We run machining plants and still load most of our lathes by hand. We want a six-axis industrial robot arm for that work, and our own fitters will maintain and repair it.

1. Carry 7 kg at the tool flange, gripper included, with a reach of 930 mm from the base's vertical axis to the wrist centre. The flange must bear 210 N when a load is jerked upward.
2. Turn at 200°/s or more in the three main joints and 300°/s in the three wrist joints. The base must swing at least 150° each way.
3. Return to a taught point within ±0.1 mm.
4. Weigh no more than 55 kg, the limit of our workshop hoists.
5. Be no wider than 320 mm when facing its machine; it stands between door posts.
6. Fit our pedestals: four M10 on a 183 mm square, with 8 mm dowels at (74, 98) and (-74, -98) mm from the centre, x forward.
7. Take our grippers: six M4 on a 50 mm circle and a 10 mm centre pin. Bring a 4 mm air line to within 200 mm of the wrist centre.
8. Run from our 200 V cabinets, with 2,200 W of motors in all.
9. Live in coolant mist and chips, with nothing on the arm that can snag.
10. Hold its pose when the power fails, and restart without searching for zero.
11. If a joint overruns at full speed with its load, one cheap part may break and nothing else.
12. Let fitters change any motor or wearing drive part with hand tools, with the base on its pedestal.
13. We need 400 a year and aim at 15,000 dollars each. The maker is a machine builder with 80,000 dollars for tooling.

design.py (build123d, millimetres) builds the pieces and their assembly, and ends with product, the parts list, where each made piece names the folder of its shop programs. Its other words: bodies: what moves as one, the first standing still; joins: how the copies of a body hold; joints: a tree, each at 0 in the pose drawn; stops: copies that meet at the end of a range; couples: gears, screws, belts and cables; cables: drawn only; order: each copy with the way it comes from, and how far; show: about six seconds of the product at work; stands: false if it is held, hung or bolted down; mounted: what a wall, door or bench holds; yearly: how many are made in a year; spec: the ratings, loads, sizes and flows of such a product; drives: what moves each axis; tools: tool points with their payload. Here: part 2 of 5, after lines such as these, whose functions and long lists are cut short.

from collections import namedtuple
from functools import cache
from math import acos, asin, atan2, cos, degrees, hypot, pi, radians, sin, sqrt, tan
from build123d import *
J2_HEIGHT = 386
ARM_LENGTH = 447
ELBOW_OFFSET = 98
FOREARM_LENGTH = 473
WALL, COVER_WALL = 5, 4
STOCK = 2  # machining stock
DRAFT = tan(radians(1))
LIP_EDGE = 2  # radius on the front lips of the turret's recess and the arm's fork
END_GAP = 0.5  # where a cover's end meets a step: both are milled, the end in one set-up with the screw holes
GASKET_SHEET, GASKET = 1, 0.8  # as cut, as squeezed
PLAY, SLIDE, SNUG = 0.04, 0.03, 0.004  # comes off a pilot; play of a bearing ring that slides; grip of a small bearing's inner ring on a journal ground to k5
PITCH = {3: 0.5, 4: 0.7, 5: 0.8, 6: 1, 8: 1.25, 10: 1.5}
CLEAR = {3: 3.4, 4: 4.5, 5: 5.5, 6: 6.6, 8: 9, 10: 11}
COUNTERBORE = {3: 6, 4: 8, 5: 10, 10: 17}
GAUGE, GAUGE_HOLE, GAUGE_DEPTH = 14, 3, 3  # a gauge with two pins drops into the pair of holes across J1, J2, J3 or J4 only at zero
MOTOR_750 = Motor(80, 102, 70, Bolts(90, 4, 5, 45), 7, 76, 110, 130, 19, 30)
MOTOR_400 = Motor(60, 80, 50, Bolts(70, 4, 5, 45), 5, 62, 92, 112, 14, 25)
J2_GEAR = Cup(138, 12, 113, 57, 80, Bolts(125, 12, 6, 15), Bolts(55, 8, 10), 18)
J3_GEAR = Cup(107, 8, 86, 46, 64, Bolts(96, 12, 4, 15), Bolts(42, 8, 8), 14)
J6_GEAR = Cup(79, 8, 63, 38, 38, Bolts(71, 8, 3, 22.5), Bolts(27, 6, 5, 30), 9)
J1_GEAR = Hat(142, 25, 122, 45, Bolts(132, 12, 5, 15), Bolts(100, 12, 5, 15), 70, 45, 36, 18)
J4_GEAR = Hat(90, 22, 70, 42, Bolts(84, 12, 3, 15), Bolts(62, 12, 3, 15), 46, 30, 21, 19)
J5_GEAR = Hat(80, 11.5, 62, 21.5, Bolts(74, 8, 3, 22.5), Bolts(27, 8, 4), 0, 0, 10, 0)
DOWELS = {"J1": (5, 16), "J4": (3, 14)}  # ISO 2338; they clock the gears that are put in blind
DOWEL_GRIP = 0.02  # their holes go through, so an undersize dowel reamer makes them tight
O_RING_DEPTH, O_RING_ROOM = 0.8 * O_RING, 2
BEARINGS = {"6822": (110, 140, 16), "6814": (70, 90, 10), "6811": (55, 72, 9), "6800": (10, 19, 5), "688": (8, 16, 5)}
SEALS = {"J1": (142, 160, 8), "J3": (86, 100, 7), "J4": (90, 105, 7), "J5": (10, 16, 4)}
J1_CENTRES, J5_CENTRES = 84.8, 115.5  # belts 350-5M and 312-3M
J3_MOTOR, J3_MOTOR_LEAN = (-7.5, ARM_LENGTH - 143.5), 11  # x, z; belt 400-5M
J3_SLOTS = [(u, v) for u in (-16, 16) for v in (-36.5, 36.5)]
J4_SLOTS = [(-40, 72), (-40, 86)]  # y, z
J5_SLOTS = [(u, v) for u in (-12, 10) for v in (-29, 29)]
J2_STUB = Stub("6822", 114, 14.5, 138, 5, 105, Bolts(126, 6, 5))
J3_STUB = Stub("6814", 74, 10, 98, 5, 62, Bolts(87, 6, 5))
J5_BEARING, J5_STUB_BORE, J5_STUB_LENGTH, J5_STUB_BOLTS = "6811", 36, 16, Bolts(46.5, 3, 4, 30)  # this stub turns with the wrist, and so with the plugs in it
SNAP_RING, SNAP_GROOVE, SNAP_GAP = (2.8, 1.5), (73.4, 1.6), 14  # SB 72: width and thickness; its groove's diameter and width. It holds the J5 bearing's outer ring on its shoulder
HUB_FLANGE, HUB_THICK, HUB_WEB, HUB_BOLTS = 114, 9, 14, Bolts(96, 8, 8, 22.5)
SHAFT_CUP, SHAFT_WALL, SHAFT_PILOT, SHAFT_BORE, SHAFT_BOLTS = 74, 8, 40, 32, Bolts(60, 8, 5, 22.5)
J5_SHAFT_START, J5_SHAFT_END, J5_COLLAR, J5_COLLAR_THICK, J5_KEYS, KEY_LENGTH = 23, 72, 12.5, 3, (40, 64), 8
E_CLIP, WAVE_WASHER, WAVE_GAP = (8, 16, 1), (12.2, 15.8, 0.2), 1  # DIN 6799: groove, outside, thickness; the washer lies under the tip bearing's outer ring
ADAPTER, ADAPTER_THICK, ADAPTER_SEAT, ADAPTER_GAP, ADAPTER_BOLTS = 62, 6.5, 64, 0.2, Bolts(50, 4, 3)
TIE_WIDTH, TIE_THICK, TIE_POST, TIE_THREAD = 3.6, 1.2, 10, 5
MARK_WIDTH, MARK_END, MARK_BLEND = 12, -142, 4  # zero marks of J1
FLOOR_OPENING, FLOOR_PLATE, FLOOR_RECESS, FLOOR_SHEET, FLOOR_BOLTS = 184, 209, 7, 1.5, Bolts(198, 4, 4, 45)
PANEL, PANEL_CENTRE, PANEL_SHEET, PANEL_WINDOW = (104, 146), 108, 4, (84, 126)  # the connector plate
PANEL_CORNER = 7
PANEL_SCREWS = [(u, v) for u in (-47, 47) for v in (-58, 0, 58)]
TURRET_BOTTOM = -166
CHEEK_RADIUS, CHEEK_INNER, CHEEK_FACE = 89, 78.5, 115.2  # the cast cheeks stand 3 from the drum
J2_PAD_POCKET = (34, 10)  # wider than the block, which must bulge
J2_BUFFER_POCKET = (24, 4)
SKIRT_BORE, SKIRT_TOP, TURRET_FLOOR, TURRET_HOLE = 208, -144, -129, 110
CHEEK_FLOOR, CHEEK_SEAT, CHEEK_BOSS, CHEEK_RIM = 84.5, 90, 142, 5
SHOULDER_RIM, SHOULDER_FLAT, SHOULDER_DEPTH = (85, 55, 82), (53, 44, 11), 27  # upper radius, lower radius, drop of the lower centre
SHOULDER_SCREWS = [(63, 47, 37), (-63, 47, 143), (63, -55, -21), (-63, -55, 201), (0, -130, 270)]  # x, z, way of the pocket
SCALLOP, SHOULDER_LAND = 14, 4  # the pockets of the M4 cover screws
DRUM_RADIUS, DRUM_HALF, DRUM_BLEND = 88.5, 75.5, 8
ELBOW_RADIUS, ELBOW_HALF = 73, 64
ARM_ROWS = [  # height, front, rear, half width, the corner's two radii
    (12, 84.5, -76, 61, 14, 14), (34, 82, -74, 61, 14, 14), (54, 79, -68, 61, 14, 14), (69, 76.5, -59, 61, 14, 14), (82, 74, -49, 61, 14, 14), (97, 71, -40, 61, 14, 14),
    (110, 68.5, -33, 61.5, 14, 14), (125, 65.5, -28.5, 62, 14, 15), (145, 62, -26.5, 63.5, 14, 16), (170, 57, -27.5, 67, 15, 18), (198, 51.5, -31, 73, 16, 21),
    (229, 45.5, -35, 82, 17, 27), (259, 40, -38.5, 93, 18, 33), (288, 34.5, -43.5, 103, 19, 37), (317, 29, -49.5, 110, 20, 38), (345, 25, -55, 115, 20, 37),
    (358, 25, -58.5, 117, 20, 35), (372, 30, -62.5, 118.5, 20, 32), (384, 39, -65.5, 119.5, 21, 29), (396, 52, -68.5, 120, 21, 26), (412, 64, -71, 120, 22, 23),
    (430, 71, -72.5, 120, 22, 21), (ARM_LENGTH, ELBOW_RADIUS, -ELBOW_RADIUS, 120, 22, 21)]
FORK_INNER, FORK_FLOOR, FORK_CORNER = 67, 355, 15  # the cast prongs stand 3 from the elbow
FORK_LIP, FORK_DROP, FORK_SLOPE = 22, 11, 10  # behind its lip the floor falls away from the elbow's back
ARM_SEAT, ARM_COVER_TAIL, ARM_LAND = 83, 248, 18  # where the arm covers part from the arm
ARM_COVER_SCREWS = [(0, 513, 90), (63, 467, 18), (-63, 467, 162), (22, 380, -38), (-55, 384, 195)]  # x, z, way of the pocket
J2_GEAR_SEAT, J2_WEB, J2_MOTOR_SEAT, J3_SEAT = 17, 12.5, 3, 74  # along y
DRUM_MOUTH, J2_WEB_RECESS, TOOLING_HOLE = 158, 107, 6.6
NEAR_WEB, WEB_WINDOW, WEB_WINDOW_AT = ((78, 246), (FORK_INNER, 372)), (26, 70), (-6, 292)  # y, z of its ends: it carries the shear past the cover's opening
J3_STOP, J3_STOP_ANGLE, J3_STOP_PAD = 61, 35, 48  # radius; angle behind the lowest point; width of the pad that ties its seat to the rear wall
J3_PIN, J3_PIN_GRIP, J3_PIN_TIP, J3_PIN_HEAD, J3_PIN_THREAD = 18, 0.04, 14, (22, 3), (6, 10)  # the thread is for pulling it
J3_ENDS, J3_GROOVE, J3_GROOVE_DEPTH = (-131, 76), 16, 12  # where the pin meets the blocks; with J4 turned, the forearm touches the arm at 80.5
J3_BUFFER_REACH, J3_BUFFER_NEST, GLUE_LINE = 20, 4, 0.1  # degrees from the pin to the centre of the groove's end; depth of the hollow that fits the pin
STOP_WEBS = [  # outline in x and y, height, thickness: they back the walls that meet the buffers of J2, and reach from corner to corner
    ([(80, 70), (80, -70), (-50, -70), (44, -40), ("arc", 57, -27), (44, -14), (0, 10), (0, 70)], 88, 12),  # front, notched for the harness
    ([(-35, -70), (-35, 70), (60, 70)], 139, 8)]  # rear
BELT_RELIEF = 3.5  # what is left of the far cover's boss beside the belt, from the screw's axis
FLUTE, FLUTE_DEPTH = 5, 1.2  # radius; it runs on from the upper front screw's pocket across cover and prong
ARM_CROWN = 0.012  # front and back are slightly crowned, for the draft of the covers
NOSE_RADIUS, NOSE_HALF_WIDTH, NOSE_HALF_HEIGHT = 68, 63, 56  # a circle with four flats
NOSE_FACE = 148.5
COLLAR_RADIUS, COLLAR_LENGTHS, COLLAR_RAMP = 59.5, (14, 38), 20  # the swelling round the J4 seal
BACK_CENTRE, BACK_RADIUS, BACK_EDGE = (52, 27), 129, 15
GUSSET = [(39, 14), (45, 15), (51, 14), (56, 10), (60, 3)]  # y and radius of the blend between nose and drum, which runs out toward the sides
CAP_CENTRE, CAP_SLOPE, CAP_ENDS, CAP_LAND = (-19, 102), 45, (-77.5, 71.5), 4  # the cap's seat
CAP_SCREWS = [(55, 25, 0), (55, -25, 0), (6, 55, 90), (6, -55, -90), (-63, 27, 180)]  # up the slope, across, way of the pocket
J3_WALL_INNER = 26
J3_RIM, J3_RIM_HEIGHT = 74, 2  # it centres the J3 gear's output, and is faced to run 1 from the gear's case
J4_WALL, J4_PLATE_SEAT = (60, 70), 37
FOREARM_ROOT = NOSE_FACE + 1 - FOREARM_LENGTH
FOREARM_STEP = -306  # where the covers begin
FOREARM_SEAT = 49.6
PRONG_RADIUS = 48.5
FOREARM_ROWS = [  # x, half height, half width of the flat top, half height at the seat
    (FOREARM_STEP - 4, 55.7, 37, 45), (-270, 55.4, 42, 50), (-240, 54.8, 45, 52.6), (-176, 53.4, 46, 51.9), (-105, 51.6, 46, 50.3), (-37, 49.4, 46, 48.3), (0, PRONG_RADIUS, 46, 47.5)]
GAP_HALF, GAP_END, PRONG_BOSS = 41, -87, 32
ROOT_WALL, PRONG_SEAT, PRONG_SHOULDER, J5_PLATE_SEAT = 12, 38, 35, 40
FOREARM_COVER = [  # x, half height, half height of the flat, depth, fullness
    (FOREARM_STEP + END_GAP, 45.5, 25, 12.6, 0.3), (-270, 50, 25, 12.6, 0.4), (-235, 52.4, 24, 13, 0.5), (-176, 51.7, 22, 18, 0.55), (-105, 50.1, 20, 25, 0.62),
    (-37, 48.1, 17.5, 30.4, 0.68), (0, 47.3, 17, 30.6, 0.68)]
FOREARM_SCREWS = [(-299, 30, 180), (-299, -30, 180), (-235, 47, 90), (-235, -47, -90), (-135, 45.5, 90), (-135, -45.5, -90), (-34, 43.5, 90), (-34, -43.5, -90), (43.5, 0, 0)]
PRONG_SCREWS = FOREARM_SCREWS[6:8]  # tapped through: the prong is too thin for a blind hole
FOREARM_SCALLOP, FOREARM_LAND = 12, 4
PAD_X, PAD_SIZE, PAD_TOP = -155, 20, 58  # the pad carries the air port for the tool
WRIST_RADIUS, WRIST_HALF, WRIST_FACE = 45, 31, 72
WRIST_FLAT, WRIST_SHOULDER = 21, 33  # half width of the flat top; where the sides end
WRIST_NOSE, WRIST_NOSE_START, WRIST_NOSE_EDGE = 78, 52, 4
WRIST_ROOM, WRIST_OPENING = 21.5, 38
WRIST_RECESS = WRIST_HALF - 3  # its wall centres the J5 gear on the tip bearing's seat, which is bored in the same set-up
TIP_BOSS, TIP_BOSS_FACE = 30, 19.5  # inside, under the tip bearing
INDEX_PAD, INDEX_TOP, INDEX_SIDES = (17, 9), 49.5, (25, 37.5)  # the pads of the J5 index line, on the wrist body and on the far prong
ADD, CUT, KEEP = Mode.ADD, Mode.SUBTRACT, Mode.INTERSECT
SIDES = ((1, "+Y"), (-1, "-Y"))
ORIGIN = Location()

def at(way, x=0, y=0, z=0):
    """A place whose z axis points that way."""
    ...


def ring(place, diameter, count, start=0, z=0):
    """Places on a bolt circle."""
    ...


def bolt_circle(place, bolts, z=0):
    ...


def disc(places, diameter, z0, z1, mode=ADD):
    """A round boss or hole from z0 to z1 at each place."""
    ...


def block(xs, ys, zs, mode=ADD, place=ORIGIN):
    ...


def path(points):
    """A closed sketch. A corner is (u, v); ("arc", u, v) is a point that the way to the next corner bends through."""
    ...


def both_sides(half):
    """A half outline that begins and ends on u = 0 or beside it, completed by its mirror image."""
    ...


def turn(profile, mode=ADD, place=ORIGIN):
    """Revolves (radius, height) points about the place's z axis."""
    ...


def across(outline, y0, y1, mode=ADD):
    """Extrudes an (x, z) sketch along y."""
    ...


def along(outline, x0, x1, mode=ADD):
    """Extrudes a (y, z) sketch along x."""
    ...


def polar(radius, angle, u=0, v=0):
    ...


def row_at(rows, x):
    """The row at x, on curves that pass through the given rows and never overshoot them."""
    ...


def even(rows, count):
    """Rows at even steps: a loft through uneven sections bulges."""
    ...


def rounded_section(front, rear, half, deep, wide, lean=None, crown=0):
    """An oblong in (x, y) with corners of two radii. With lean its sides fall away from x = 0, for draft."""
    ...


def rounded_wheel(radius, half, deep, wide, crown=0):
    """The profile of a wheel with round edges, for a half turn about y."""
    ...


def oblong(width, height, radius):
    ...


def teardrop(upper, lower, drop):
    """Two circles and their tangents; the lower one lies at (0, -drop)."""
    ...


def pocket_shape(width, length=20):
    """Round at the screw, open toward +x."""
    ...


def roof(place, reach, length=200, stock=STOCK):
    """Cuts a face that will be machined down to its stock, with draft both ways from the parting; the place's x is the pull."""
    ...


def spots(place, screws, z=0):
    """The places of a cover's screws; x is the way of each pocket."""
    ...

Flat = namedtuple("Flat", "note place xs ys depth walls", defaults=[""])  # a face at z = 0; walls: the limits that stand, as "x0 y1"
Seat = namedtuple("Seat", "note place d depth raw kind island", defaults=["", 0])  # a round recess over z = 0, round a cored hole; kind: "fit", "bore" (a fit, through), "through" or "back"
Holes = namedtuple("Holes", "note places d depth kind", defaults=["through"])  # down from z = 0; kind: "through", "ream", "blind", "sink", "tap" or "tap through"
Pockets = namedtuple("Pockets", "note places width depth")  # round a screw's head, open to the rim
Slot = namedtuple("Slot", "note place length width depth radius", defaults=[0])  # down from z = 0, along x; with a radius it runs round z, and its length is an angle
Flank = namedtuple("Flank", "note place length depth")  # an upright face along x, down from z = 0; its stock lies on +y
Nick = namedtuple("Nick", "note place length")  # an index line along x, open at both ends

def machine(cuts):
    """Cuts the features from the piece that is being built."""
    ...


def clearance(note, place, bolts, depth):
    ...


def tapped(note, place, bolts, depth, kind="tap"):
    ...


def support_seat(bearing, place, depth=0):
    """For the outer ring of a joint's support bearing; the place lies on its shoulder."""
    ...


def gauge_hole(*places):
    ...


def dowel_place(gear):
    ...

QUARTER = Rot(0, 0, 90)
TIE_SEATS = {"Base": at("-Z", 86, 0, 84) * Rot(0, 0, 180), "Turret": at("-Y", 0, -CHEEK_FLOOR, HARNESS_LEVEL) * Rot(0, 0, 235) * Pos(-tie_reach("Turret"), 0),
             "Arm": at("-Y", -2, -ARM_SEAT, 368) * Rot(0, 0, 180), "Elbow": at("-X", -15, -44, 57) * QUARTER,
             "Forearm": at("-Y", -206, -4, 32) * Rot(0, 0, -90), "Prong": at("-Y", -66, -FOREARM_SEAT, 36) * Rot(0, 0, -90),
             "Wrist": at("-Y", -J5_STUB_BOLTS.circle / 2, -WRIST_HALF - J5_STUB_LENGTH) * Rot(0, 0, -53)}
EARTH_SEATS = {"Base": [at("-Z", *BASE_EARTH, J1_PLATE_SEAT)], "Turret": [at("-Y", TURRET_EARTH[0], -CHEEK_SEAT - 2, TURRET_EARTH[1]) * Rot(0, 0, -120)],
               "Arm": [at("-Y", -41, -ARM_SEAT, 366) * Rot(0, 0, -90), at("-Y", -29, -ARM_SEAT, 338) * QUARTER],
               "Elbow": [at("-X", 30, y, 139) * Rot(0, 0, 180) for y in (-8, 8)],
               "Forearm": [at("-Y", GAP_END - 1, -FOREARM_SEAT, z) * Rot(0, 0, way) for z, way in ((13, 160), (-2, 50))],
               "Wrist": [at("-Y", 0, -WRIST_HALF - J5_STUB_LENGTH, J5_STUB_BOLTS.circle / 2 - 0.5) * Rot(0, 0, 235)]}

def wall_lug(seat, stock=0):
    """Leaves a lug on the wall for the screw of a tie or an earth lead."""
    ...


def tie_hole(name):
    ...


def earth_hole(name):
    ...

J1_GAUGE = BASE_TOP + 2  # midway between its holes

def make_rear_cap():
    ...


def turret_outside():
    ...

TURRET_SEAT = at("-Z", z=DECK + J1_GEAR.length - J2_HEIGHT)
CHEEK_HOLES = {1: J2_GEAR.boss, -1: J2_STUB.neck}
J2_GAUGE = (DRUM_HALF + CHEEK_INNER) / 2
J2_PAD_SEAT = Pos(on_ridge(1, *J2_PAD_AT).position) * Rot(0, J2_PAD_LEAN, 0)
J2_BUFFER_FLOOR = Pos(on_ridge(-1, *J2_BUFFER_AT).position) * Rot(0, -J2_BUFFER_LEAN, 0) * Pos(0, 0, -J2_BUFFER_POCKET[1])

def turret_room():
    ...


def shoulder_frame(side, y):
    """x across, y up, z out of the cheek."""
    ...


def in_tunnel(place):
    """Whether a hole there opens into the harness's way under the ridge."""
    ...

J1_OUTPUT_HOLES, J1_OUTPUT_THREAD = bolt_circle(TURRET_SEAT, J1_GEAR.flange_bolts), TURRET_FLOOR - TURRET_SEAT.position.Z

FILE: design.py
TURRET_CUTS = [
    Seat("rim", at("-Z", z=TURRET_BOTTOM), 226, 4.5, SKIRT_BORE),
    Seat("gear seat", TURRET_SEAT, J1_GEAR.outer, TURRET_SEAT.position.Z - SKIRT_TOP, TURRET_HOLE, "fit"),
    Holes("gear screws", [p for p in J1_OUTPUT_HOLES if in_tunnel(p)], J1_GEAR.flange_bolts.size, J1_OUTPUT_THREAD, "tap through"),
    Holes("gear screws under the slopes", [p for p in J1_OUTPUT_HOLES if not in_tunnel(p)], J1_GEAR.flange_bolts.size, J1_OUTPUT_THREAD + 2 * PITCH[J1_GEAR.flange_bolts.size], "tap"),
    *[cut for side, way in SIDES for cut in (
        Flat("cover seat", shoulder_frame(side, CHEEK_FACE), (-88, 88), (-140, 88), 4),
        Seat("flange seat", shoulder_frame(side, CHEEK_SEAT), CHEEK_BOSS + 2, STOCK + 0.5, CHEEK_HOLES[side] - 2 * STOCK),
        Seat("J2 bore", shoulder_frame(side, CHEEK_INNER), CHEEK_HOLES[side], CHEEK_SEAT - CHEEK_INNER, CHEEK_HOLES[side] - 2 * STOCK, "bore"),
        tapped("flange screws", shoulder_frame(side, CHEEK_SEAT), HUB_BOLTS if side > 0 else J2_STUB.bolts, CHEEK_SEAT - CHEEK_INNER, "tap through"),
        Holes("cover screws", spots(shoulder_frame(side, CHEEK_FACE), SHOULDER_SCREWS), 4, 9, "tap"))],
    Seat("earth boss", *EARTH_SEATS["Turret"], 13, STOCK + 0.5, 0),
    earth_hole("Turret"),
    Holes("front buffer", [J2_PAD_SEAT], *J2_PAD_POCKET, "sink"),
    Seat("rear buffer", J2_BUFFER_FLOOR, J2_BUFFER_POCKET[0], J2_BUFFER_POCKET[1] + STOCK, 0),
    gauge_hole(at("-X", MARK_END, 0, J1_GAUGE + GAUGE / 2 - J2_HEIGHT), at("-X", -CHEEK_RADIUS, J2_GAUGE + GAUGE / 2)),
    tie_hole("Turret")]


def make_turret():
    with BuildPart() as turret:
        add(turret_outside())
        add(turret_room(), mode=CUT)
        machine(TURRET_CUTS)
    return turret.part


@cache
def shoulder_dome(inset=0):
    """Along z from the rim: an elliptic flank that ends in a flat."""
    sections, start, end = [], radians(12), radians(72)
    for k in range(7):
        angle = start + (end - start) * k / 6
        inward, up = (cos(start) - cos(angle)) / (cos(start) - cos(end)), (sin(angle) - sin(start)) / (sin(end) - sin(start))
        bottom = -STOCK - bool(inset)
        sizes = [rim + (flat - rim) * inward for rim, flat in zip(SHOULDER_RIM, SHOULDER_FLAT)]
        wall = inset * (1.15 - 0.6 * inward) - 0.4 * (1 - inward)
        sections.append(Pos(0, 0, bottom + (SHOULDER_DEPTH - inset - bottom) * up) * teardrop(sizes[0] - wall, sizes[1] - wall, sizes[2]))
    with BuildPart() as dome:
        loft(sections)
    return dome.part


def screw_bosses(places, width, height, start=-STOCK - 2):
    """Leaves metal round a cover's screw pockets, with draft."""
    for place in places:
        loft([place * Pos(0, 0, z) * pocket_shape(width + 6 + 4 * DRAFT * z) for z in (start, height)], mode=CUT)


@cache
def shoulder_cover_room():
    with BuildPart() as room:
        add(shoulder_dome(COVER_WALL))
        screw_bosses(spots(ORIGIN, SHOULDER_SCREWS), SCALLOP, SHOULDER_DEPTH)
    return room.part


def cover_cuts(frame, screws, xs, ys, size, land, width, depth):
    under = frame * Rot(180, 0, 0)
    return [Flat("rim", under, xs, (-ys[1], -ys[0]), STOCK + 2),
            Holes("screws", [p * Rot(180, 0, 0) for p in spots(frame, screws)], CLEAR[size], land),
            Pockets("screw pockets", spots(frame, screws, land), width, depth - land + 1)]


def cover_end(place, length, depth):
    """The place lies in the rim's plane, on the step that the cover meets; its y points to the step."""
    return Flank("end", place * Pos(0, -END_GAP) * Rot(0, 180, 0), length, depth)


SHOULDER_COVER_CUTS = cover_cuts(ORIGIN, SHOULDER_SCREWS, (-88, 88), (-140, 88), 4, SHOULDER_LAND, SCALLOP, SHOULDER_DEPTH)


@cache
def make_shoulder_cover():
    with BuildPart() as cover:
        add(shoulder_dome())
        add(shoulder_cover_room(), mode=CUT)
        machine(SHOULDER_COVER_CUTS)
    return cover.part


# ================================================================ upper arm
@cache
def arm_beam(inset=0):
    """The upper arm with its covers, from inside the shoulder drum to the top of the elbow."""
    rows, sections = even(ARM_ROWS, 36), []
    for k, (z, front, rear, half, deep, wide) in enumerate(rows):
        a, b = rows[max(k - 1, 0)], rows[min(k + 1, len(rows) - 1)]
        walls = [inset * (hypot(1, (b[j] - a[j]) / (b[0] - a[0])) if z < ARM_LENGTH - 1 else 1) for j in (1, 2, 3)]
        lean = DRAFT * min(1, max(0, (ARM_COVER_TAIL + 90 - z) / 80))
        sections.append(Pos(0, 0, z) * rounded_section(front - walls[0], rear + walls[1], half - walls[2], deep - inset, wide - inset, None if inset else lean, ARM_CROWN))
    _, radius, _, *sizes = ARM_ROWS[-1]
    with BuildPart() as beam:
        loft(sections)
        revolve(Pos(0, 0, ARM_LENGTH) * rounded_wheel(radius - inset, *[s - inset for s in sizes], ARM_CROWN), Axis((0, 0, ARM_LENGTH), (0, -1, 0)), 180)
        if not inset:
            x, z = polar(ELBOW_RADIUS + FLUTE - FLUTE_DEPTH, ARM_COVER_SCREWS[1][2], 0, ARM_LENGTH)
            for _, way in SIDES:
                turn([(0, ELBOW_HALF), (FLUTE, ELBOW_HALF), (FLUTE + 60 * DRAFT, ELBOW_HALF + 60), (0, ELBOW_HALF + 60)], CUT, at(way, x, 0, z))
    return beam.part


def fork_section(grow, drop):
    half, floor, radius = FORK_INNER + grow, FORK_FLOOR - drop - grow, FORK_CORNER + grow
    return path(both_sides([(half - radius, floor), ("arc", *polar(radius, -45, half - radius, floor + radius)), (half, floor + radius), (half, ARM_LENGTH + 100)]))


@cache
def arm_fork(grow=0):
    with BuildPart() as fork:
        drops = {-90: FORK_DROP + 90 * tan(radians(FORK_SLOPE)), 0: FORK_DROP, FORK_LIP: 0, 90: 0}
        loft([Plane.YZ.offset(x) * fork_section(grow + abs(x) * DRAFT, drop) for x, drop in drops.items()], ruled=True)
    return fork.part


@cache
def arm_outside():
    with BuildPart() as arm:
        add(arm_beam())
        disc(at("+Y"), 2 * DRUM_RADIUS, -DRUM_HALF - 5, DRUM_HALF + 5)
        fillet(arm.edges(Select.NEW), DRUM_BLEND)
        add(arm_fork(), mode=CUT)
        fillet([e for e in arm.edges(Select.NEW) if e.center().X > 0 and e.center().Z < FORK_FLOOR + FORK_CORNER], LIP_EDGE)
        for side, _ in SIDES:  # the steps for the covers, with stock and draft
            step = lambda stock: path([(side * (ARM_SEAT + stock), ARM_COVER_TAIL + stock), (side * 130, ARM_COVER_TAIL + stock), (side * 130, 560), (side * (ARM_SEAT + stock), 560)])
            loft([Plane.YZ.offset(x) * step(STOCK + (ELBOW_RADIUS - abs(x)) * DRAFT) for x in (-90, 0, 90)], ruled=True, mode=CUT)
        for side, way in SIDES:
            roof(at(way, 0, side * DRUM_HALF), DRUM_RADIUS, DRUM_RADIUS + 5)
    return arm.part


J3_PLATE_SEAT = at("+Y", J3_MOTOR[0], J3_SEAT, J3_MOTOR[1]) * Rot(0, 0, -J3_MOTOR_LEAN)
J3_PLATE_SCREWS = [J3_PLATE_SEAT * Pos(u, v) for u, v in J3_SLOTS]
FORK_HOLES, FORK_FLANGES = {1: J3_GEAR.body, -1: J3_STUB.neck}, {1: J3_GEAR.outer, -1: J3_STUB.flange}
J3_STOP_PLACE = at("-Y", 0, -ARM_SEAT, ARM_LENGTH) * Rot(0, 0, -90 - J3_STOP_ANGLE) * Pos(J3_STOP, 0)
J3_GAUGE = (ELBOW_HALF + FORK_INNER) / 2


def arm_spots(side, y):
    return [at("+Y" if side > 0 else "-Y", x, side * y, z) * Rot(0, 0, -side * way) for x, z, way in ARM_COVER_SCREWS]

@cache
def arm_room():
    inner, web = DRUM_RADIUS - WALL - 0.5, J2_MOTOR_SEAT - STOCK
    _, bearing, width = BEARINGS[J2_STUB.bearing]
    with BuildPart() as room:
        add(arm_beam(WALL))
        add(arm_fork(WALL + 0.5), mode=CUT)
        disc(at("+Y"), 2 * DRUM_RADIUS + 1, web + 4, 90, CUT)
        disc(at("+Y"), 2 * DRUM_RADIUS - 20, -90, 90, CUT)
        for side, way in SIDES:
            block((-90, 90), (side * (ARM_SEAT + 4.5), side * 130), (200, 560), CUT)
            block((-90, 90), (side * (ARM_SEAT - 5), side * 130), (ARM_COVER_TAIL - 6, ARM_COVER_TAIL + 6), CUT)
            disc(at(way, z=ARM_LENGTH), FORK_FLANGES[side] + 2 + 2 * side, 0, J3_SEAT + STOCK, CUT)
            extrude([p * pocket_shape(12) for p in arm_spots(side, FORK_INNER)], 40, dir=(0, side, 0), mode=CUT)
            disc(at(way, z=ARM_LENGTH), FORK_HOLES[side] - 2 * STOCK, FORK_INNER - 1, J3_SEAT + 4)
        for outline, z, thick in STOP_WEBS:
            extrude(Pos(0, 0, z) * path(outline), thick / 2, both=True, mode=CUT)
        for v in (-1, 1):  # ribs for the J3 motor plate
            block((-60, 60), (v * 32, v * 42), (-12, -1), CUT, J3_PLATE_SEAT)
        disc(J3_PLATE_SCREWS, 10, -5, STOCK, CUT)
        with BuildPart(mode=CUT):  # the far web, from the lower rib to the side wall
            along(path([(J3_SEAT - 6, 290), (J3_SEAT - 6, 250), (ARM_SEAT - 3, 226), (ARM_SEAT + 3, 232), (ARM_SEAT, 245), (J3_SEAT - 1, 250), (J3_SEAT - 1, 290)]), -90, 90)
            block((-60, 60), (-34, 34), (-12, 2), CUT, J3_PLATE_SEAT)
        with BuildPart(mode=CUT):  # the near web, with a window for the harness
            along(path([*[(-y, z) for y, z in NEAR_WEB], *[(-y - WALL, z) for y, z in NEAR_WEB[::-1]]]), -90, 90)
            extrude(at("-Y", WEB_WINDOW_AT[0], 0, WEB_WINDOW_AT[1]) * Face(Wire(Edge.make_ellipse(WEB_WINDOW[0] / 2, WEB_WINDOW[1] / 2))), ARM_SEAT + 5, dir=(0, -1, 0), mode=CUT)
        disc([TIE_SEATS["Arm"], *EARTH_SEATS["Arm"]], TIE_POST, FORK_INNER - ARM_SEAT, 6, CUT)
        block((FORK_FLANGES[-1] / 2 - STOCK - J3_STOP, 45), (-J3_STOP_PAD / 2, J3_STOP_PAD / 2), (FORK_INNER - ARM_SEAT, 6), CUT, J3_STOP_PLACE)
        extrude(J3_PLATE_SEAT * Pos(0, 0, STOCK + 0.5) * oblong(MOTOR_400.side + 3, MOTOR_400.side + 3, 6), 11, dir=(0, 1, 0))  # the motor's way in
        lip, land = width - DRUM_HALF + 4, J2_GEAR.outer / 2 - STOCK
        turn([(0, -DRUM_HALF - 6), (bearing / 2 - 2.5, -DRUM_HALF - 6), (bearing / 2 - 2.5, lip), (bearing / 2 + 5, lip), (bearing / 2 + 7, 8 - DRUM_HALF), (inner, 8 - DRUM_HALF), (inner, web + 6), (72, web + 6), (68, web),
              (MOTOR_750.pilot / 2 - STOCK, web), (MOTOR_750.pilot / 2 - STOCK, J2_WEB), (J2_WEB_RECESS / 2, J2_WEB), (J2_WEB_RECESS / 2, J2_GEAR_SEAT + STOCK), (land, J2_GEAR_SEAT + STOCK), (land, J2_GEAR_SEAT + 10),
              (land + 8, J2_GEAR_SEAT + 10), (land + 10, J2_GEAR_SEAT), (inner, J2_GEAR_SEAT), (inner, DRUM_HALF - 5), (DRUM_MOUTH / 2, DRUM_HALF - 5), (DRUM_MOUTH / 2, DRUM_HALF + 6), (0, DRUM_HALF + 6)], place=at("+Y"))
    return room.part


ARM_CUTS = [
    *[cut for side, way in SIDES for cut in (
        Seat("end of the drum", at(way, 0, side * DRUM_HALF), 2 * DRUM_RADIUS + 4, 4, J2_GEAR.outer - 8),
        Flat("cover seat", shoulder_frame(side, ARM_SEAT), (-76, 76), (ARM_COVER_TAIL, ARM_LENGTH + 76), 12, "y0"),
        Seat("flange seat", at(way, 0, side * J3_SEAT, ARM_LENGTH), FORK_FLANGES[side] + 4 + 2 * side, STOCK + 0.5 if side > 0 else ARM_SEAT - J3_SEAT + 4, FORK_HOLES[side] - 2 * STOCK),
        Seat("J3 bore", at(way, 0, side * FORK_INNER, ARM_LENGTH), FORK_HOLES[side], J3_SEAT - FORK_INNER, FORK_HOLES[side] - 2 * STOCK, "bore"),
        tapped("flange screws", at(way, 0, side * J3_SEAT, ARM_LENGTH), J3_GEAR.case_bolts if side > 0 else J3_STUB.bolts, J3_SEAT - FORK_INNER, "tap through"),
        Holes("cover screws", arm_spots(side, ARM_SEAT), 4, 9, "tap"),
        Holes("tooling holes in the prongs", arm_spots(side, ARM_SEAT + STOCK)[1:3], 4 - PITCH[4], ARM_SEAT + STOCK - FORK_INNER))],
    Seat("J2 gear seat", at("+Y", 0, J2_GEAR_SEAT), J2_GEAR.outer, 10, J2_WEB_RECESS, "fit"),
    Seat("motor face", at("-Y", 0, J2_MOTOR_SEAT), MOTOR_750.corner + 6, STOCK + 0.5, MOTOR_750.pilot - 2 * STOCK),
    Seat("step for the motor's O-ring", at("-Y", 0, J2_MOTOR_SEAT + O_RING_DEPTH), MOTOR_750.pilot + 2 * O_RING_ROOM, O_RING_DEPTH + 0.1, MOTOR_750.pilot - 2 * STOCK),
    Seat("motor pilot", at("+Y", 0, J2_MOTOR_SEAT), MOTOR_750.pilot, J2_WEB - J2_MOTOR_SEAT, MOTOR_750.pilot - 2 * STOCK, "bore"),
    tapped("J2 gear screws", at("+Y", 0, J2_GEAR_SEAT), J2_GEAR.case_bolts, J2_GEAR_SEAT - J2_MOTOR_SEAT + STOCK, "tap through"),
    tapped("J2 motor screws", at("-Y", 0, J2_MOTOR_SEAT), MOTOR_750.bolts, J2_WEB - J2_MOTOR_SEAT, "tap through"),
    Holes("tooling holes in the web", ring(at("+Y", 0, J2_GEAR_SEAT), 120, 6), CLEAR[5], J2_GEAR_SEAT),
    Holes("tooling hole", [J3_PLATE_SEAT * Pos(-5.5, J3_SLOTS[1][1], -1)], TOOLING_HOLE, 11),  # in line with the near web's window
    support_seat(J2_STUB.bearing, at("-Y", 0, BEARINGS[J2_STUB.bearing][2] - DRUM_HALF)),
    *[Seat("motor plate pad", p, 12, STOCK + 0.5, 0) for p in J3_PLATE_SCREWS],
    Holes("J3 motor plate", J3_PLATE_SCREWS, 4, 7.5, "tap"),
    Holes("stop pin", [J3_STOP_PLACE], J3_PIN, ARM_SEAT - FORK_INNER, "ream"),
    gauge_hole(at("-X", -DRUM_RADIUS, J2_GAUGE - GAUGE / 2), at("-X", -ELBOW_RADIUS, J3_GAUGE + GAUGE / 2, ARM_LENGTH)),
    earth_hole("Arm"),
    tie_hole("Arm")]


def make_upper_arm():
    with BuildPart() as arm:
        add(arm_outside())
        add(arm_room(), mode=CUT)
        machine(ARM_CUTS)
    return arm.part


ARM_COVER_FRAME = shoulder_frame(-1, ARM_SEAT + GASKET)


@cache
def arm_cover_outside():
    """The near cover, in the arm's frame. Its tail has stock, and leans for draft."""
    rim, tail = ARM_SEAT + GASKET - STOCK, ARM_COVER_TAIL + END_GAP - STOCK
    with BuildPart() as cover:
        add(arm_beam())
        along(path([(-rim, tail), (-130, tail + 90 * DRAFT), (-130, 560), (-rim, 560)]), -90, 90, KEEP)
    return cover.part


@cache
def arm_cover_room():
    with BuildPart() as room:
        add(arm_beam(COVER_WALL))
        block((-90, 90), (STOCK + 1 - ARM_SEAT - GASKET, -130), (ARM_COVER_TAIL + 7, 560), KEEP)
        screw_bosses(spots(ARM_COVER_FRAME, ARM_COVER_SCREWS), SCALLOP, 40, ARM_LAND - 3)
        screw_bosses(spots(ARM_COVER_FRAME, ARM_COVER_SCREWS), CLEAR[4], ARM_LAND)  # slim beside the belt
    return room.part


def arm_cover_cuts(frame, screws):
    return [*cover_cuts(frame, screws, (-76, 76), (ARM_COVER_TAIL - 2, ARM_LENGTH + 76), 4, ARM_LAND, SCALLOP, ARM_ROWS[-1][3] - ARM_SEAT), cover_end(frame * Pos(0, ARM_COVER_TAIL) * Rot(0, 0, 180), 90, 8)]


@cache
def make_near_arm_cover():
    with BuildPart() as cover:
        add(arm_cover_outside())
        add(arm_cover_room(), mode=CUT)
        machine(arm_cover_cuts(ARM_COVER_FRAME, ARM_COVER_SCREWS))
    return cover.part


BELT_BOSS = ARM_COVER_SCREWS[3]
FAR_COVER_CUTS = [Slot("relief beside the belt", at("-Y", BELT_BOSS[0] - BELT_RELIEF - 5, ARM_SEAT + GASKET, BELT_BOSS[1] - 6) * QUARTER, 12, 10, ARM_LAND - 3.5)]


def make_far_arm_cover():
    with BuildPart() as cover:
        add(make_near_arm_cover())
        mirror(about=Plane.XZ, mode=Mode.REPLACE)
        machine(FAR_COVER_CUTS)
    return cover.part


# ================================================================ elbow housing
def nose_section(inset=0):
    """The circle with four flats, in (y, z) about J4. The flats carry draft."""
    radius, half, high = NOSE_RADIUS - inset, NOSE_HALF_WIDTH - inset, NOSE_HALF_HEIGHT - inset
    side, top = (half - 0.5, sqrt(radius ** 2 - (half - 0.5) ** 2)), (sqrt(radius ** 2 - (high - 0.7) ** 2), high - 0.7)
    quarter = [(0, high), top, ("arc", *polar(radius, 40)), side]
    return path(both_sides([*quarter, (half, 0), *[(*p[:-1], -p[-1]) for p in reversed(quarter)]]))


@cache
def elbow_body(inset=0):
    """The housing of J4 with its round back, cap included."""
    half, radius, edge = NOSE_HALF_WIDTH + 1 - inset, BACK_RADIUS - inset, BACK_EDGE - inset
    with BuildPart() as back:
        shoulder = radius - (half - edge) * DRAFT - edge
        side = [(radius, 0), (shoulder + edge, half - edge), ("arc", *polar(edge, 45, shoulder, half - edge)), (shoulder, half), (0, half)]
        turn([*side, *[(*p[:-1], -p[-1]) for p in reversed(side[1:])]], place=at("+Y", BACK_CENTRE[0], 0, BACK_CENTRE[1]))
        block((BACK_CENTRE[0] - 4, 200), (-80, 80), (0, 200))
    with BuildPart() as body:
        along(Pos(0, ELBOW_OFFSET) * nose_section(inset), -90, NOSE_FACE + 5)
        flank = NOSE_HALF_WIDTH - inset - 0.3
        along(path(both_sides([(flank, -12), (flank, ELBOW_OFFSET - 5)])), -90, 20)
        add(back.part, mode=KEEP)
    return body.part


def collar(length):
    """The swelling about J4, from the seam along z."""
    return [(0, -5), (COLLAR_RADIUS, -5), (COLLAR_RADIUS, length), (NOSE_HALF_HEIGHT - 2, length + COLLAR_RAMP), (0, length + COLLAR_RAMP)]


CAP_SEAT = Pos(CAP_CENTRE[0], 0, CAP_CENTRE[1]) * Rot(0, -CAP_SLOPE, 0)


@cache
def elbow_outside():
    end = ELBOW_HALF + STOCK

    def gusset(y, radius):
        """An arc that touches drum and nose just under their skins."""
        drum = ELBOW_RADIUS + (end / 2 - abs(y)) * DRAFT - 0.2
        under = ELBOW_OFFSET - min(NOSE_HALF_HEIGHT - abs(y) * DRAFT, sqrt(NOSE_RADIUS ** 2 - y ** 2)) + 0.3
        angle = degrees(asin((under - radius) / (drum + radius)))
        x, z = polar(drum + radius, angle)
        return Plane.XZ.offset(y) * path([polar(drum - 20, angle), polar(drum, angle), ("arc", *polar(radius, 135 + angle / 2, x, z)), (x, under), (x, under + 10), (15, under + 10)])

    with BuildPart() as elbow:
        add(elbow_body())
        turn(collar(COLLAR_LENGTHS[0]), place=at("-X", NOSE_FACE, 0, ELBOW_OFFSET))
        roof(CAP_SEAT * QUARTER, NOSE_HALF_WIDTH)
        roof(at("+X", NOSE_FACE, 0, ELBOW_OFFSET) * QUARTER, NOSE_HALF_WIDTH)
        turn([(0, -end), (ELBOW_RADIUS - end * DRAFT / 2, -end), (ELBOW_RADIUS + end * DRAFT / 2, 0), (ELBOW_RADIUS - end * DRAFT / 2, end), (0, end)], place=at("+Y"))
        with BuildPart():
            loft([gusset(side * GUSSET[0][0], GUSSET[0][1]) for side in (-1, 0, 1)], ruled=True)
            for side, _ in SIDES:
                loft([gusset(side * y, radius) for y, radius in GUSSET])
    return elbow.part


J3_OUTPUT = J3_SEAT + J3_GEAR.flange - J3_GEAR.length
J4_SEAT = at("+X", J4_WALL[1], 0, ELBOW_OFFSET)
J4_GAUGE = FOREARM_ROOT - 0.5
J4_PLATE_SCREWS = [at("-X", J4_PLATE_SEAT, y, z) for y, z in J4_SLOTS]


@cache
def elbow_room():
    inner, rear, front = ELBOW_RADIUS - WALL - 0.5, J4_WALL[0] - STOCK, J4_WALL[1] + STOCK
    _, bearing, width = BEARINGS[J3_STUB.bearing]
    lip, seal, wall = width - ELBOW_HALF + 3, ELBOW_HALF - SEALS["J3"][2] - 3, J3_WALL_INNER - STOCK
    grooved = J3_GROOVE_DEPTH + 4 - ELBOW_HALF
    pilot, rim = J3_GEAR.boss / 2 - STOCK, J3_OUTPUT + J3_RIM_HEIGHT + STOCK
    with BuildPart() as room:
        add(elbow_body(WALL))
        block((-120, 120), (-80, 80), (4.5, 60), CUT, CAP_SEAT)
        block((rear, front - 2), (-80, 80), (0, 200), CUT)
        disc(J4_SEAT, J4_GEAR.body + 4, -3, STOCK, CUT)
        block((NOSE_FACE - SEALS["J4"][2] - 3, 200), (-80, 80), (0, 200), CUT)
        disc(at("+Y"), 2 * ELBOW_RADIUS, wall, 80, CUT)
        disc(at("+Y"), 2 * ELBOW_RADIUS, -80, grooved, CUT)
        disc(at("+Y"), 2 * ELBOW_RADIUS - 16, -80, 80, CUT)
        extrude([p * pocket_shape(11) for p in spots(CAP_SEAT, CAP_SCREWS, -14)], 20, dir=Plane(CAP_SEAT).z_dir, mode=CUT)
        turn([(0, -ELBOW_HALF - 3), (bearing / 2 - 3, -ELBOW_HALF - 3), (bearing / 2 - 3, lip), (bearing / 2 + 1, lip), (bearing / 2 + 4, grooved), (inner, grooved),
              (inner, wall + 4), (40, wall + 4), (36, wall), (0, wall)], place=at("+Y"))
        turn([(0, J3_OUTPUT + STOCK), (pilot - 2, J3_OUTPUT + STOCK), (pilot, rim), (J3_RIM / 2 - 2, rim), (J3_RIM / 2 + 3, J3_OUTPUT - 1), (inner, J3_OUTPUT - 1), (inner, ELBOW_HALF - 6), (59, ELBOW_HALF - 6),
              (56, seal), (J3_GEAR.body / 2 + 3, seal), (J3_GEAR.body / 2 + 3, ELBOW_HALF + 3), (0, ELBOW_HALF + 3)], place=at("+Y"))
        block((20, rear + 1.5), (-34, 20), (19, 62))  # the J4 motor's pulley
        (y, low), (_, high) = J4_SLOTS
        along(Pos(y, (low + high) / 2) * oblong(11, high - low + 11, 5), J4_PLATE_SEAT - STOCK, rear + 1, CUT)
        wall_lug(TIE_SEATS["Elbow"])
        for seat in EARTH_SEATS["Elbow"]:
            wall_lug(seat, STOCK)
        disc(J4_SEAT, J4_GEAR.pilot - 2 * STOCK, -20, 10)
        disc(at("+X", NOSE_FACE, 0, ELBOW_OFFSET), J4_GEAR.outer + 6, -20, 5)
    return room.part


J3_BUFFER_ANGLES = [-90 - J3_STOP_ANGLE + end + way * J3_BUFFER_REACH for end, way in zip(J3_ENDS, (-1, 1))]
J3_GROOVE_FACE = at("-Y", 0, -ELBOW_HALF)
ELBOW_CUTS = [
    *[Seat("end of the drum", at(way, 0, side * ELBOW_HALF), 2 * ELBOW_RADIUS + 4, STOCK + 0.5, 80) for side, way in SIDES],
    Seat("seal bore", at("+Y", 0, ELBOW_HALF - SEALS["J3"][2]), SEALS["J3"][1], SEALS["J3"][2], J3_GEAR.body + 6, "fit"),
    Seat("rim of the J3 gear seat", at("+Y", 0, J3_OUTPUT + J3_RIM_HEIGHT), J3_GEAR.body, STOCK + 0.5, 0),
    Seat("J3 gear seat", at("+Y", 0, J3_OUTPUT), J3_GEAR.boss, J3_RIM_HEIGHT, 0, "fit"),
    clearance("J3 gear screws", at("+Y", 0, J3_OUTPUT), J3_GEAR.out_bolts, J3_OUTPUT - J3_WALL_INNER + STOCK),
    support_seat(J3_STUB.bearing, at("-Y", 0, BEARINGS[J3_STUB.bearing][2] - ELBOW_HALF)),
    Slot("groove for the stop pin", J3_GROOVE_FACE * Rot(0, 0, J3_BUFFER_ANGLES[0]), J3_BUFFER_ANGLES[1] - J3_BUFFER_ANGLES[0], J3_GROOVE, J3_GROOVE_DEPTH, J3_STOP),
    Seat("seat of the J3 screws", at("-Y", 0, J3_WALL_INNER), 60, STOCK + 0.5, 0),
    Flat("nose", at("+X", NOSE_FACE, 0, ELBOW_OFFSET), (-62, 62), (-65, 65), 4),
    Seat("seal bore", at("+X", NOSE_FACE - SEALS["J4"][2], 0, ELBOW_OFFSET), SEALS["J4"][1], SEALS["J4"][2], J4_GEAR.outer + 6, "fit"),
    Seat("J4 gear seat", J4_SEAT, J4_GEAR.body + 6, STOCK + 0.5, J4_GEAR.pilot - 2 * STOCK),
    Seat("J4 gear pilot", at("+X", J4_WALL[0], 0, ELBOW_OFFSET), J4_GEAR.pilot, J4_WALL[1] - J4_WALL[0], J4_GEAR.pilot - 2 * STOCK, "bore"),
    Seat("seat of the J4 screws", at("-X", J4_WALL[0], 0, ELBOW_OFFSET), 69, 3, J4_GEAR.pilot, "back"),
    clearance("J4 gear screws", J4_SEAT, J4_GEAR.face_bolts, J4_WALL[1] - J4_WALL[0]),
    Holes("J4 gear dowel", [J4_SEAT * dowel_place(J4_GEAR)], DOWELS["J4"][0] - DOWEL_GRIP, J4_WALL[1] - J4_WALL[0], "ream"),
    *[Seat("motor plate boss", at("-X", J4_PLATE_SEAT, J4_SLOTS[0][0] + 3, z), 20, STOCK + 0.5, 0) for z in range(J4_SLOTS[0][1], J4_SLOTS[1][1] + 1, 7)],
    Holes("J4 motor plate", J4_PLATE_SCREWS, 4, 10, "tap"),
    tie_hole("Elbow"),
    *[Seat("earth boss", p, 12, STOCK + 0.5, 0) for p in EARTH_SEATS["Elbow"]],
    earth_hole("Elbow"),
    gauge_hole(at("-X", -ELBOW_RADIUS, J3_GAUGE - GAUGE / 2), at("+Y", FOREARM_LENGTH + J4_GAUGE - GAUGE / 2, NOSE_HALF_WIDTH, ELBOW_OFFSET)),
    Flat("cap seat", CAP_SEAT, (-85, 85), (-66, 66), 4),
    Holes("cap screws", spots(CAP_SEAT, CAP_SCREWS), 4, 7, "tap")]


def make_elbow_housing():
    with BuildPart() as elbow:
        add(elbow_outside())
        add(elbow_room(), mode=CUT)
        machine(ELBOW_CUTS)
    return elbow.part


ELBOW_CAP_FRAME = CAP_SEAT * Pos(0, 0, GASKET)


@cache
def elbow_cap_dome(inset=0):
    """In its own frame: z runs out from its rim."""
    with BuildPart() as dome:
        add(elbow_body(inset).transform_shape(Matrix(ELBOW_CAP_FRAME.inverse().wrapped.Transformation())))
        rim = -STOCK - bool(inset)
        along(path(both_sides([(NOSE_HALF_WIDTH - inset - 0.4, rim), (NOSE_HALF_WIDTH - inset - 1.6, 60)])), -100, 100, KEEP)
        low, high = CAP_ENDS
        across(path([(low, -4), (high, -4), (high - 2, 60), (low + 2, 60)]), -80, 80, KEEP)
    return dome.part


@cache
def elbow_cap_room():
    with BuildPart() as room:
        add(elbow_cap_dome(COVER_WALL))
        screw_bosses(spots(ORIGIN, CAP_SCREWS), SCALLOP - 2, 30)
    return room.part


ELBOW_CAP_CUTS = cover_cuts(ORIGIN, CAP_SCREWS, (-85, 85), (-66, 66), 4, CAP_LAND, SCALLOP - 2, 28)


@cache
def make_elbow_cap():
    with BuildPart() as cap:
        add(elbow_cap_dome())
        add(elbow_cap_room(), mode=CUT)
        machine(ELBOW_CAP_CUTS)
    return cap.part


# ================================================================ forearm
def forearm_side(high, flat, edge):
    """From the flat top round the shoulder to the seat and its stock, in (y, z)."""
    return [(flat, high), ("arc", (flat + FOREARM_SEAT) / 2 + (high - edge) * 0.08, (high + edge) / 2 + (FOREARM_SEAT - flat) * 0.08), (FOREARM_SEAT, edge), (FOREARM_SEAT + 4, edge - 1)]


@cache
def forearm_gap():
    """The fork's gap: a boss on each prong is faced to run close to the wrist body."""
    with BuildPart() as bosses:
        disc(at("+Y") * Rot(0, 0, 45), J5_GEAR.outer + 9, -60, 60)
        raw = PRONG_BOSS - STOCK - 0.5
        along(path(both_sides([(raw + 60 * DRAFT, -60), (raw, 0), (raw + 60 * DRAFT, 60)])), -60, 60, CUT)
    with BuildPart() as gap:
        loft([Pos(0, 0, z) * rounded_section(70, GAP_END - abs(z) * DRAFT, GAP_HALF + abs(z) * DRAFT, 8, 8) for z in (-60, 0, 60)], ruled=True)
        add(bosses.part, mode=CUT)
    return gap.part


def index_pad(y):
    loft([Pos(0, y, z) * oblong(INDEX_PAD[0] + grow, INDEX_PAD[1] + grow, 1) for z, grow in ((38, 0.5), (INDEX_TOP + STOCK, 0))])


def index_cuts(y):
    length, width = INDEX_PAD
    return [Flat("index pad", at("+Z", 0, y, INDEX_TOP), (-length / 2 - 1, length / 2 + 1), (-width / 2 - 1, width / 2 + 1), STOCK + 0.5),
            Nick("J5 index line", at("+Z", 0, y - width / 2 - 1, INDEX_TOP) * QUARTER, width + 2)]


@cache
def forearm_outside():
    with BuildPart() as forearm:
        sides = [(x, forearm_side(*sizes)) for x, *sizes in even(FOREARM_ROWS, 14)]
        loft([Plane.YZ.offset(x) * path(both_sides([*side, *[(*p[:-1], -p[-1]) for p in reversed(side)]])) for x, side in sides])
        revolve(Plane.YZ * path(both_sides([*sides[-1][1], (FOREARM_SEAT + 4, 0)])), Axis.Y, 180)
        along(nose_section(), FOREARM_ROOT - 5, FOREARM_STEP + 5)
        turn(collar(COLLAR_LENGTHS[1]), place=at("+X", FOREARM_ROOT))
        roof(at("-X", FOREARM_ROOT), COLLAR_RADIUS)
        for side, _ in SIDES:  # the steps for the covers, with stock and draft
            step = lambda stock: path([(FOREARM_STEP + stock, side * (FOREARM_SEAT + stock)), (80, side * (FOREARM_SEAT + stock)), (80, side * 80), (FOREARM_STEP + stock, side * 80)])
            loft([Pos(0, 0, z) * step(STOCK + (50 - abs(z)) * DRAFT) for z in (-70, 0, 70)], ruled=True, mode=CUT)
        add(forearm_gap(), mode=CUT)
        loft([Pos(PAD_X, 0, z) * oblong(size, size, 2) for z, size in ((50, PAD_SIZE + 0.6), (PAD_TOP, PAD_SIZE))])
        index_pad(INDEX_SIDES[1])
    return forearm.part


J5_PLATE_SEAT_PLACE = at("+Y", -J5_CENTRES, J5_PLATE_SEAT)
J5_PLATE_SCREWS = [J5_PLATE_SEAT_PLACE * Pos(u, v) for u, v in J5_SLOTS]
PRONG_HOLES = {1: J5_GEAR.body + 2, -1: BEARINGS[J5_BEARING][1] - 6}
J5_BEARING_END = PRONG_SHOULDER + BEARINGS[J5_BEARING][2]


def forearm_frame(side, y):
    return at("+Y" if side > 0 else "-Y", 0, side * y)


@cache
def forearm_room():
    start, end, reach = FOREARM_STEP + 4, GAP_END - WALL - 0.5, FOREARM_SEAT + 5
    with BuildPart() as room:
        upper = [(x, row_at(FOREARM_ROWS, x)[3] - 3.2) for x in (start, -270, -240, -176, end)]
        across(path([*upper, *[(x, -z) for x, z in reversed(upper)]]), -reach, reach)
        along(oblong(88, 88, 22), FOREARM_ROOT + ROOT_WALL, -262)
        with BuildPart(mode=CUT):  # the web under the J5 motor plate
            block((-290, end + 1), (J5_PLATE_SEAT - 6, J5_PLATE_SEAT - 1), (-60, 60))
            across(Pos(-J5_CENTRES - 1, 0) * oblong(48, 45, 4), 0, 60, CUT)
            across(Pos(-232, 0) * oblong(140, 68, 16), 0, 60, CUT)
            disc(J5_PLATE_SCREWS, 11, -10, STOCK)
        for side, way in SIDES:
            extrude([p * pocket_shape(9, 12) for p in spots(forearm_frame(side, FOREARM_SEAT - 13), FOREARM_SCREWS[:6])], 25, dir=(0, side, 0), mode=CUT)
            disc(at(way), PRONG_HOLES[side] - 2 * STOCK, PRONG_BOSS - STOCK - 1, reach)
        disc(at("+Y"), J5_GEAR.outer - 2 * STOCK, PRONG_SEAT + STOCK, reach)
        disc(at("-Y"), BEARINGS[J5_BEARING][1] - 2 * STOCK, PRONG_SHOULDER + STOCK, reach)
        disc(at("+X", FOREARM_ROOT), SHAFT_PILOT - 2 * STOCK, -6, 20)
        wall_lug(TIE_SEATS["Forearm"])
    return room.part

FOREARM_CUTS = [
    Flat("root", at("-X", FOREARM_ROOT), (-62, 62), (-65, 65), 4),
    Seat("shaft pilot", at("-X", FOREARM_ROOT + ROOT_WALL), SHAFT_PILOT, ROOT_WALL, SHAFT_PILOT - 2 * STOCK, "bore"),
    tapped("shaft screws", at("-X", FOREARM_ROOT), SHAFT_BOLTS, ROOT_WALL, "tap through"),
    *[cut for side, way in SIDES for cut in (
        Flat("cover seat", forearm_frame(side, FOREARM_SEAT), (FOREARM_STEP, PRONG_RADIUS + 2), (-57, 57), 14, "x0"),
        Holes("cover screws", spots(forearm_frame(side, FOREARM_SEAT), [s for s in FOREARM_SCREWS if s not in PRONG_SCREWS]), 3, 6, "tap"),
        Holes("cover screws in the prong", spots(forearm_frame(side, FOREARM_SEAT), PRONG_SCREWS), 3, FOREARM_SEAT - GAP_HALF, "tap through"),
        Seat("way through the prong", forearm_frame(side, PRONG_BOSS - 1), PRONG_HOLES[side], PRONG_SEAT - PRONG_BOSS + 3, PRONG_HOLES[side] - 2 * STOCK, "through"),
        Seat("inner face of the prong", forearm_frame(-side, -PRONG_BOSS), J5_GEAR.outer + 12, STOCK + 1.5, PRONG_HOLES[side], "back"))],
    Seat("J5 gear seat", forearm_frame(1, PRONG_SEAT), J5_GEAR.outer, FOREARM_SEAT - PRONG_SEAT, PRONG_HOLES[1] - 2 * STOCK, "fit"),
    tapped("J5 gear screws", forearm_frame(1, PRONG_SEAT), J5_GEAR.flange_bolts, PRONG_SEAT - PRONG_BOSS, "tap through"),
    *[Seat("motor plate pad", p, 12, STOCK + 0.5, 0) for p in J5_PLATE_SCREWS],
    Holes("J5 motor plate", J5_PLATE_SCREWS, 4, 10, "tap through"),
    support_seat(J5_BEARING, forearm_frame(-1, PRONG_SHOULDER), FOREARM_SEAT - PRONG_SHOULDER),
    Seat("groove for the snap ring", forearm_frame(1, -J5_BEARING_END - SNAP_GROOVE[1]), *SNAP_GROOVE, BEARINGS[J5_BEARING][1], "back"),
    *index_cuts(INDEX_SIDES[1]),
    gauge_hole(at("+Y", J4_GAUGE + GAUGE / 2, NOSE_HALF_WIDTH)),
    earth_hole("Forearm"),
    tie_hole("Forearm"),
    tie_hole("Prong"),
    Holes("air port", [at("+Z", PAD_X, 0, PAD_TOP)], 5, 11, "tap through")]


def make_forearm():
    with BuildPart() as forearm:
        add(forearm_outside())
        add(forearm_room(), mode=CUT)
        machine(FOREARM_CUTS)
    return forearm.part


def cover_flank(high, flat, depth, full, inset):
    """The forearm cover from its rim to its flat, in (across, depth)."""
    high, depth = high - inset, depth - inset
    return [(high + 0.2, -STOCK - bool(inset)), (high - 0.5, full * depth), (flat + (high - flat) * (0.15 + 0.7 * full), depth), (flat, depth)]


@cache
def forearm_dome(inset=0):
    """Along x, bulging toward z."""
    def section(points, whole=True):
        other = [(-u, v) for u, v in points] if whole else [(0, points[0][1]), (0, points[-1][1])]
        return Face(Wire([Edge.make_bezier(*points), Edge.make_line(points[-1], other[-1]), Edge.make_bezier(*other) if whole else Edge.make_line(*other), Edge.make_line(other[0], points[0])]))

    rows, start = even([(FOREARM_STEP - STOCK - 1, *FOREARM_COVER[0][1:]), *FOREARM_COVER[1:]], 14), FOREARM_COVER[0][0] + (inset or -STOCK)
    with BuildPart() as dome:
        loft([Plane.YZ.offset(x) * section(cover_flank(*sizes, inset)) for x, *sizes in rows])
        revolve(Plane.YZ * section(cover_flank(*rows[-1][1:], inset), False), Axis((0, 0, 0), (0, 0, -1)), 180)
        across(path([(start - 10 * DRAFT, -5), (start + 40 * DRAFT, 20), (start - 20, 20), (start - 20, -5)]), -60, 60, CUT)
    return dome.part


@cache
def forearm_cover_room():
    with BuildPart() as room:
        add(forearm_dome(COVER_WALL))
        screw_bosses(spots(ORIGIN, FOREARM_SCREWS), FOREARM_SCALLOP, 32)
    return room.part


FOREARM_COVER_CUTS = [*cover_cuts(ORIGIN, FOREARM_SCREWS, (FOREARM_STEP - 2, PRONG_RADIUS + 2), (-55, 55), 3, FOREARM_LAND, FOREARM_SCALLOP, FOREARM_COVER[-1][3]),
                      cover_end(Pos(FOREARM_STEP, 0) * QUARTER, 100, 14)]


@cache
def make_forearm_cover():
    with BuildPart() as cover:
        add(forearm_dome())
        add(forearm_cover_room(), mode=CUT)
        machine(FOREARM_COVER_CUTS)
    return cover.part


# ================================================================ wrist body
@cache
def wrist_outside():
    side = [(WRIST_FLAT, WRIST_RADIUS), ("arc", WRIST_HALF - 2.5, WRIST_RADIUS - 4), (WRIST_HALF + 1, WRIST_SHOULDER - 2), (WRIST_HALF + 1, 0)]
    nose = WRIST_NOSE / 2
    edge = (nose - WRIST_NOSE_EDGE, WRIST_NOSE_START + WRIST_NOSE_EDGE + 0.5)
    with BuildPart() as wrist:
        along(path(both_sides([*side[:-1], *[(*p[:-1], -p[-1]) for p in reversed(side[:-1])]])), 0, WRIST_FACE + 5)
        revolve(Plane.YZ * path(both_sides(side)), Axis((0, 0, 0), (0, -1, 0)), 180)
        along(path(both_sides([(WRIST_HALF - 50 * DRAFT, -50), (WRIST_HALF, 0), (WRIST_HALF - 50 * DRAFT, 50)])), -60, 90, KEEP)
        turn([(0, WRIST_NOSE_START), (nose - 12, WRIST_NOSE_START - 1.5), polar(WRIST_NOSE_EDGE, -75, *edge), ("arc", *polar(WRIST_NOSE_EDGE, -40, *edge)), (nose, edge[1]), (nose, WRIST_FACE + 5),
              (0, WRIST_FACE + 5)], place=at("+X"))
        roof(at("+X", WRIST_FACE), WRIST_RADIUS)
        index_pad(INDEX_SIDES[0])
        with BuildPart():  # stock for the two sides, which run close to the prongs
            disc(at("+Y"), 2 * WRIST_SHOULDER + 2, -WRIST_HALF - 4, WRIST_HALF + 4)
            for sign, way in SIDES:
                roof(at(way, 0, sign * WRIST_HALF) * QUARTER, WRIST_SHOULDER + 1)
    return wrist.part


@cache
def wrist_room():
    inner, front = WRIST_RADIUS - WALL - 0.5, ADAPTER_SEAT - 9
    with BuildPart() as room:
        across(path([(0, inner), ("arc", -inner, 0), (0, -inner), (front, -inner), (front, inner)]), -WRIST_ROOM, WRIST_ROOM)
        fillet([e for e in room.edges() if abs(e.center().Y) > WRIST_ROOM - 0.1], 4)
        along(oblong(2 * WRIST_ROOM - 0.2, 2 * WRIST_ROOM, 4), front - 10, WRIST_FACE + 5)
        disc(at("-Y"), WRIST_OPENING - 2 * STOCK, 10, WRIST_HALF + 4)
        disc(at("+Y"), TIP_BOSS, TIP_BOSS_FACE, WRIST_HALF, CUT)
    return room.part


WRIST_SEAT = at("+Y", 0, WRIST_RECESS)
WRIST_HEADS = TIP_BOSS_FACE + 3.2
WRIST_CUTS = [
    Flat("front face", at("+X", WRIST_FACE), (-47, 47), (-41, 41), 3.5),
    Seat("adapter bore", at("+X", ADAPTER_SEAT), ADAPTER, WRIST_FACE - ADAPTER_SEAT, 2 * WRIST_ROOM - 1, "fit"),
    tapped("adapter screws", at("+X", ADAPTER_SEAT), ADAPTER_BOLTS, 6),
    tapped("J6 gear screws", at("+X", WRIST_FACE), J6_GEAR.case_bolts, 8),
    *[Seat("side", at(way, 0, side * WRIST_HALF), 2 * WRIST_RADIUS + 6, STOCK + 1, 0) for side, way in SIDES],
    Seat("J5 gear seat", WRIST_SEAT, J5_GEAR.body, WRIST_HALF - WRIST_RECESS, 0, "fit"),
    Seat("input bearing", at("+Y", 0, J5_SHAFT_START - WAVE_GAP), BEARINGS["688"][1] + SLIDE, WRIST_RECESS - J5_SHAFT_START + WAVE_GAP, 0, "fit"),
    clearance("J5 gear screws", WRIST_SEAT, J5_GEAR.face_bolts, WRIST_RECESS - TIP_BOSS_FACE),
    Seat("opening for the plugs", at("-Y", 0, -WRIST_ROOM), WRIST_OPENING, WRIST_HALF - WRIST_ROOM + 0.1, WRIST_OPENING - 2 * STOCK, "through"),
    tapped("stub screws", at("-Y", 0, -WRIST_HALF), J5_STUB_BOLTS, WRIST_HALF - WRIST_ROOM, "tap through"),
    *index_cuts(INDEX_SIDES[0]),
    Nick("J6 index line", at("+X", WRIST_FACE, 0, WRIST_RADIUS + 1), WRIST_RADIUS + 3 - ADAPTER / 2),
    Holes("heads of the J5 screws", bolt_circle(at("-Y", 0, TIP_BOSS_FACE), J5_GEAR.face_bolts), COUNTERBORE[J5_GEAR.face_bolts.size], WRIST_HEADS - TIP_BOSS_FACE, "sink")]


def make_wrist_body():
    with BuildPart() as wrist:
        add(wrist_outside())
        add(wrist_room(), mode=CUT)
        machine(WRIST_CUTS)
    return wrist.part


# ================================================================ gaskets, cut to the rims of their covers
def rim_of(cover, frame=ORIGIN):
    plane = Plane(frame)
    return plane.to_local_coords(max((f for f in cover.faces().filter_by(plane) if abs(plane.to_local_coords(f.center()).Z) < 0.01), key=lambda f: f.area))


def gasket(outline):
    with BuildPart() as sheet:
        extrude(outline, GASKET_SHEET, dir=(0, 0, 1))
    return sheet.part


def make_bottom_gasket():
    with BuildPart() as sheet:
        turn(annulus(FLOOR_OPENING, FLOOR_PLATE, 0, GASKET_SHEET))
        disc(bolt_circle(ORIGIN, FLOOR_BOLTS), CLEAR[4], 0, GASKET_SHEET, CUT)
    return sheet.part


def make_panel_gasket():
    with BuildPart() as sheet:
        extrude(oblong(*PANEL, PANEL_CORNER), GASKET_SHEET, dir=(0, 0, 1))
        extrude(oblong(*PANEL_WINDOW, 5), GASKET_SHEET, dir=(0, 0, 1), mode=CUT)
        disc([Pos(u, v) for u, v in PANEL_SCREWS], CLEAR[4], 0, GASKET_SHEET, CUT)
    return sheet.part


def make_rear_gasket():
    return gasket(rim_of(make_rear_cap()))


def make_shoulder_gasket():
    return gasket(rim_of(make_shoulder_cover()))


def make_arm_gasket():
    return gasket(rim_of(make_near_arm_cover(), ARM_COVER_FRAME))


def make_elbow_gasket():
    return gasket(rim_of(make_elbow_cap()))


def make_forearm_gasket():
    return gasket(rim_of(make_forearm_cover()))
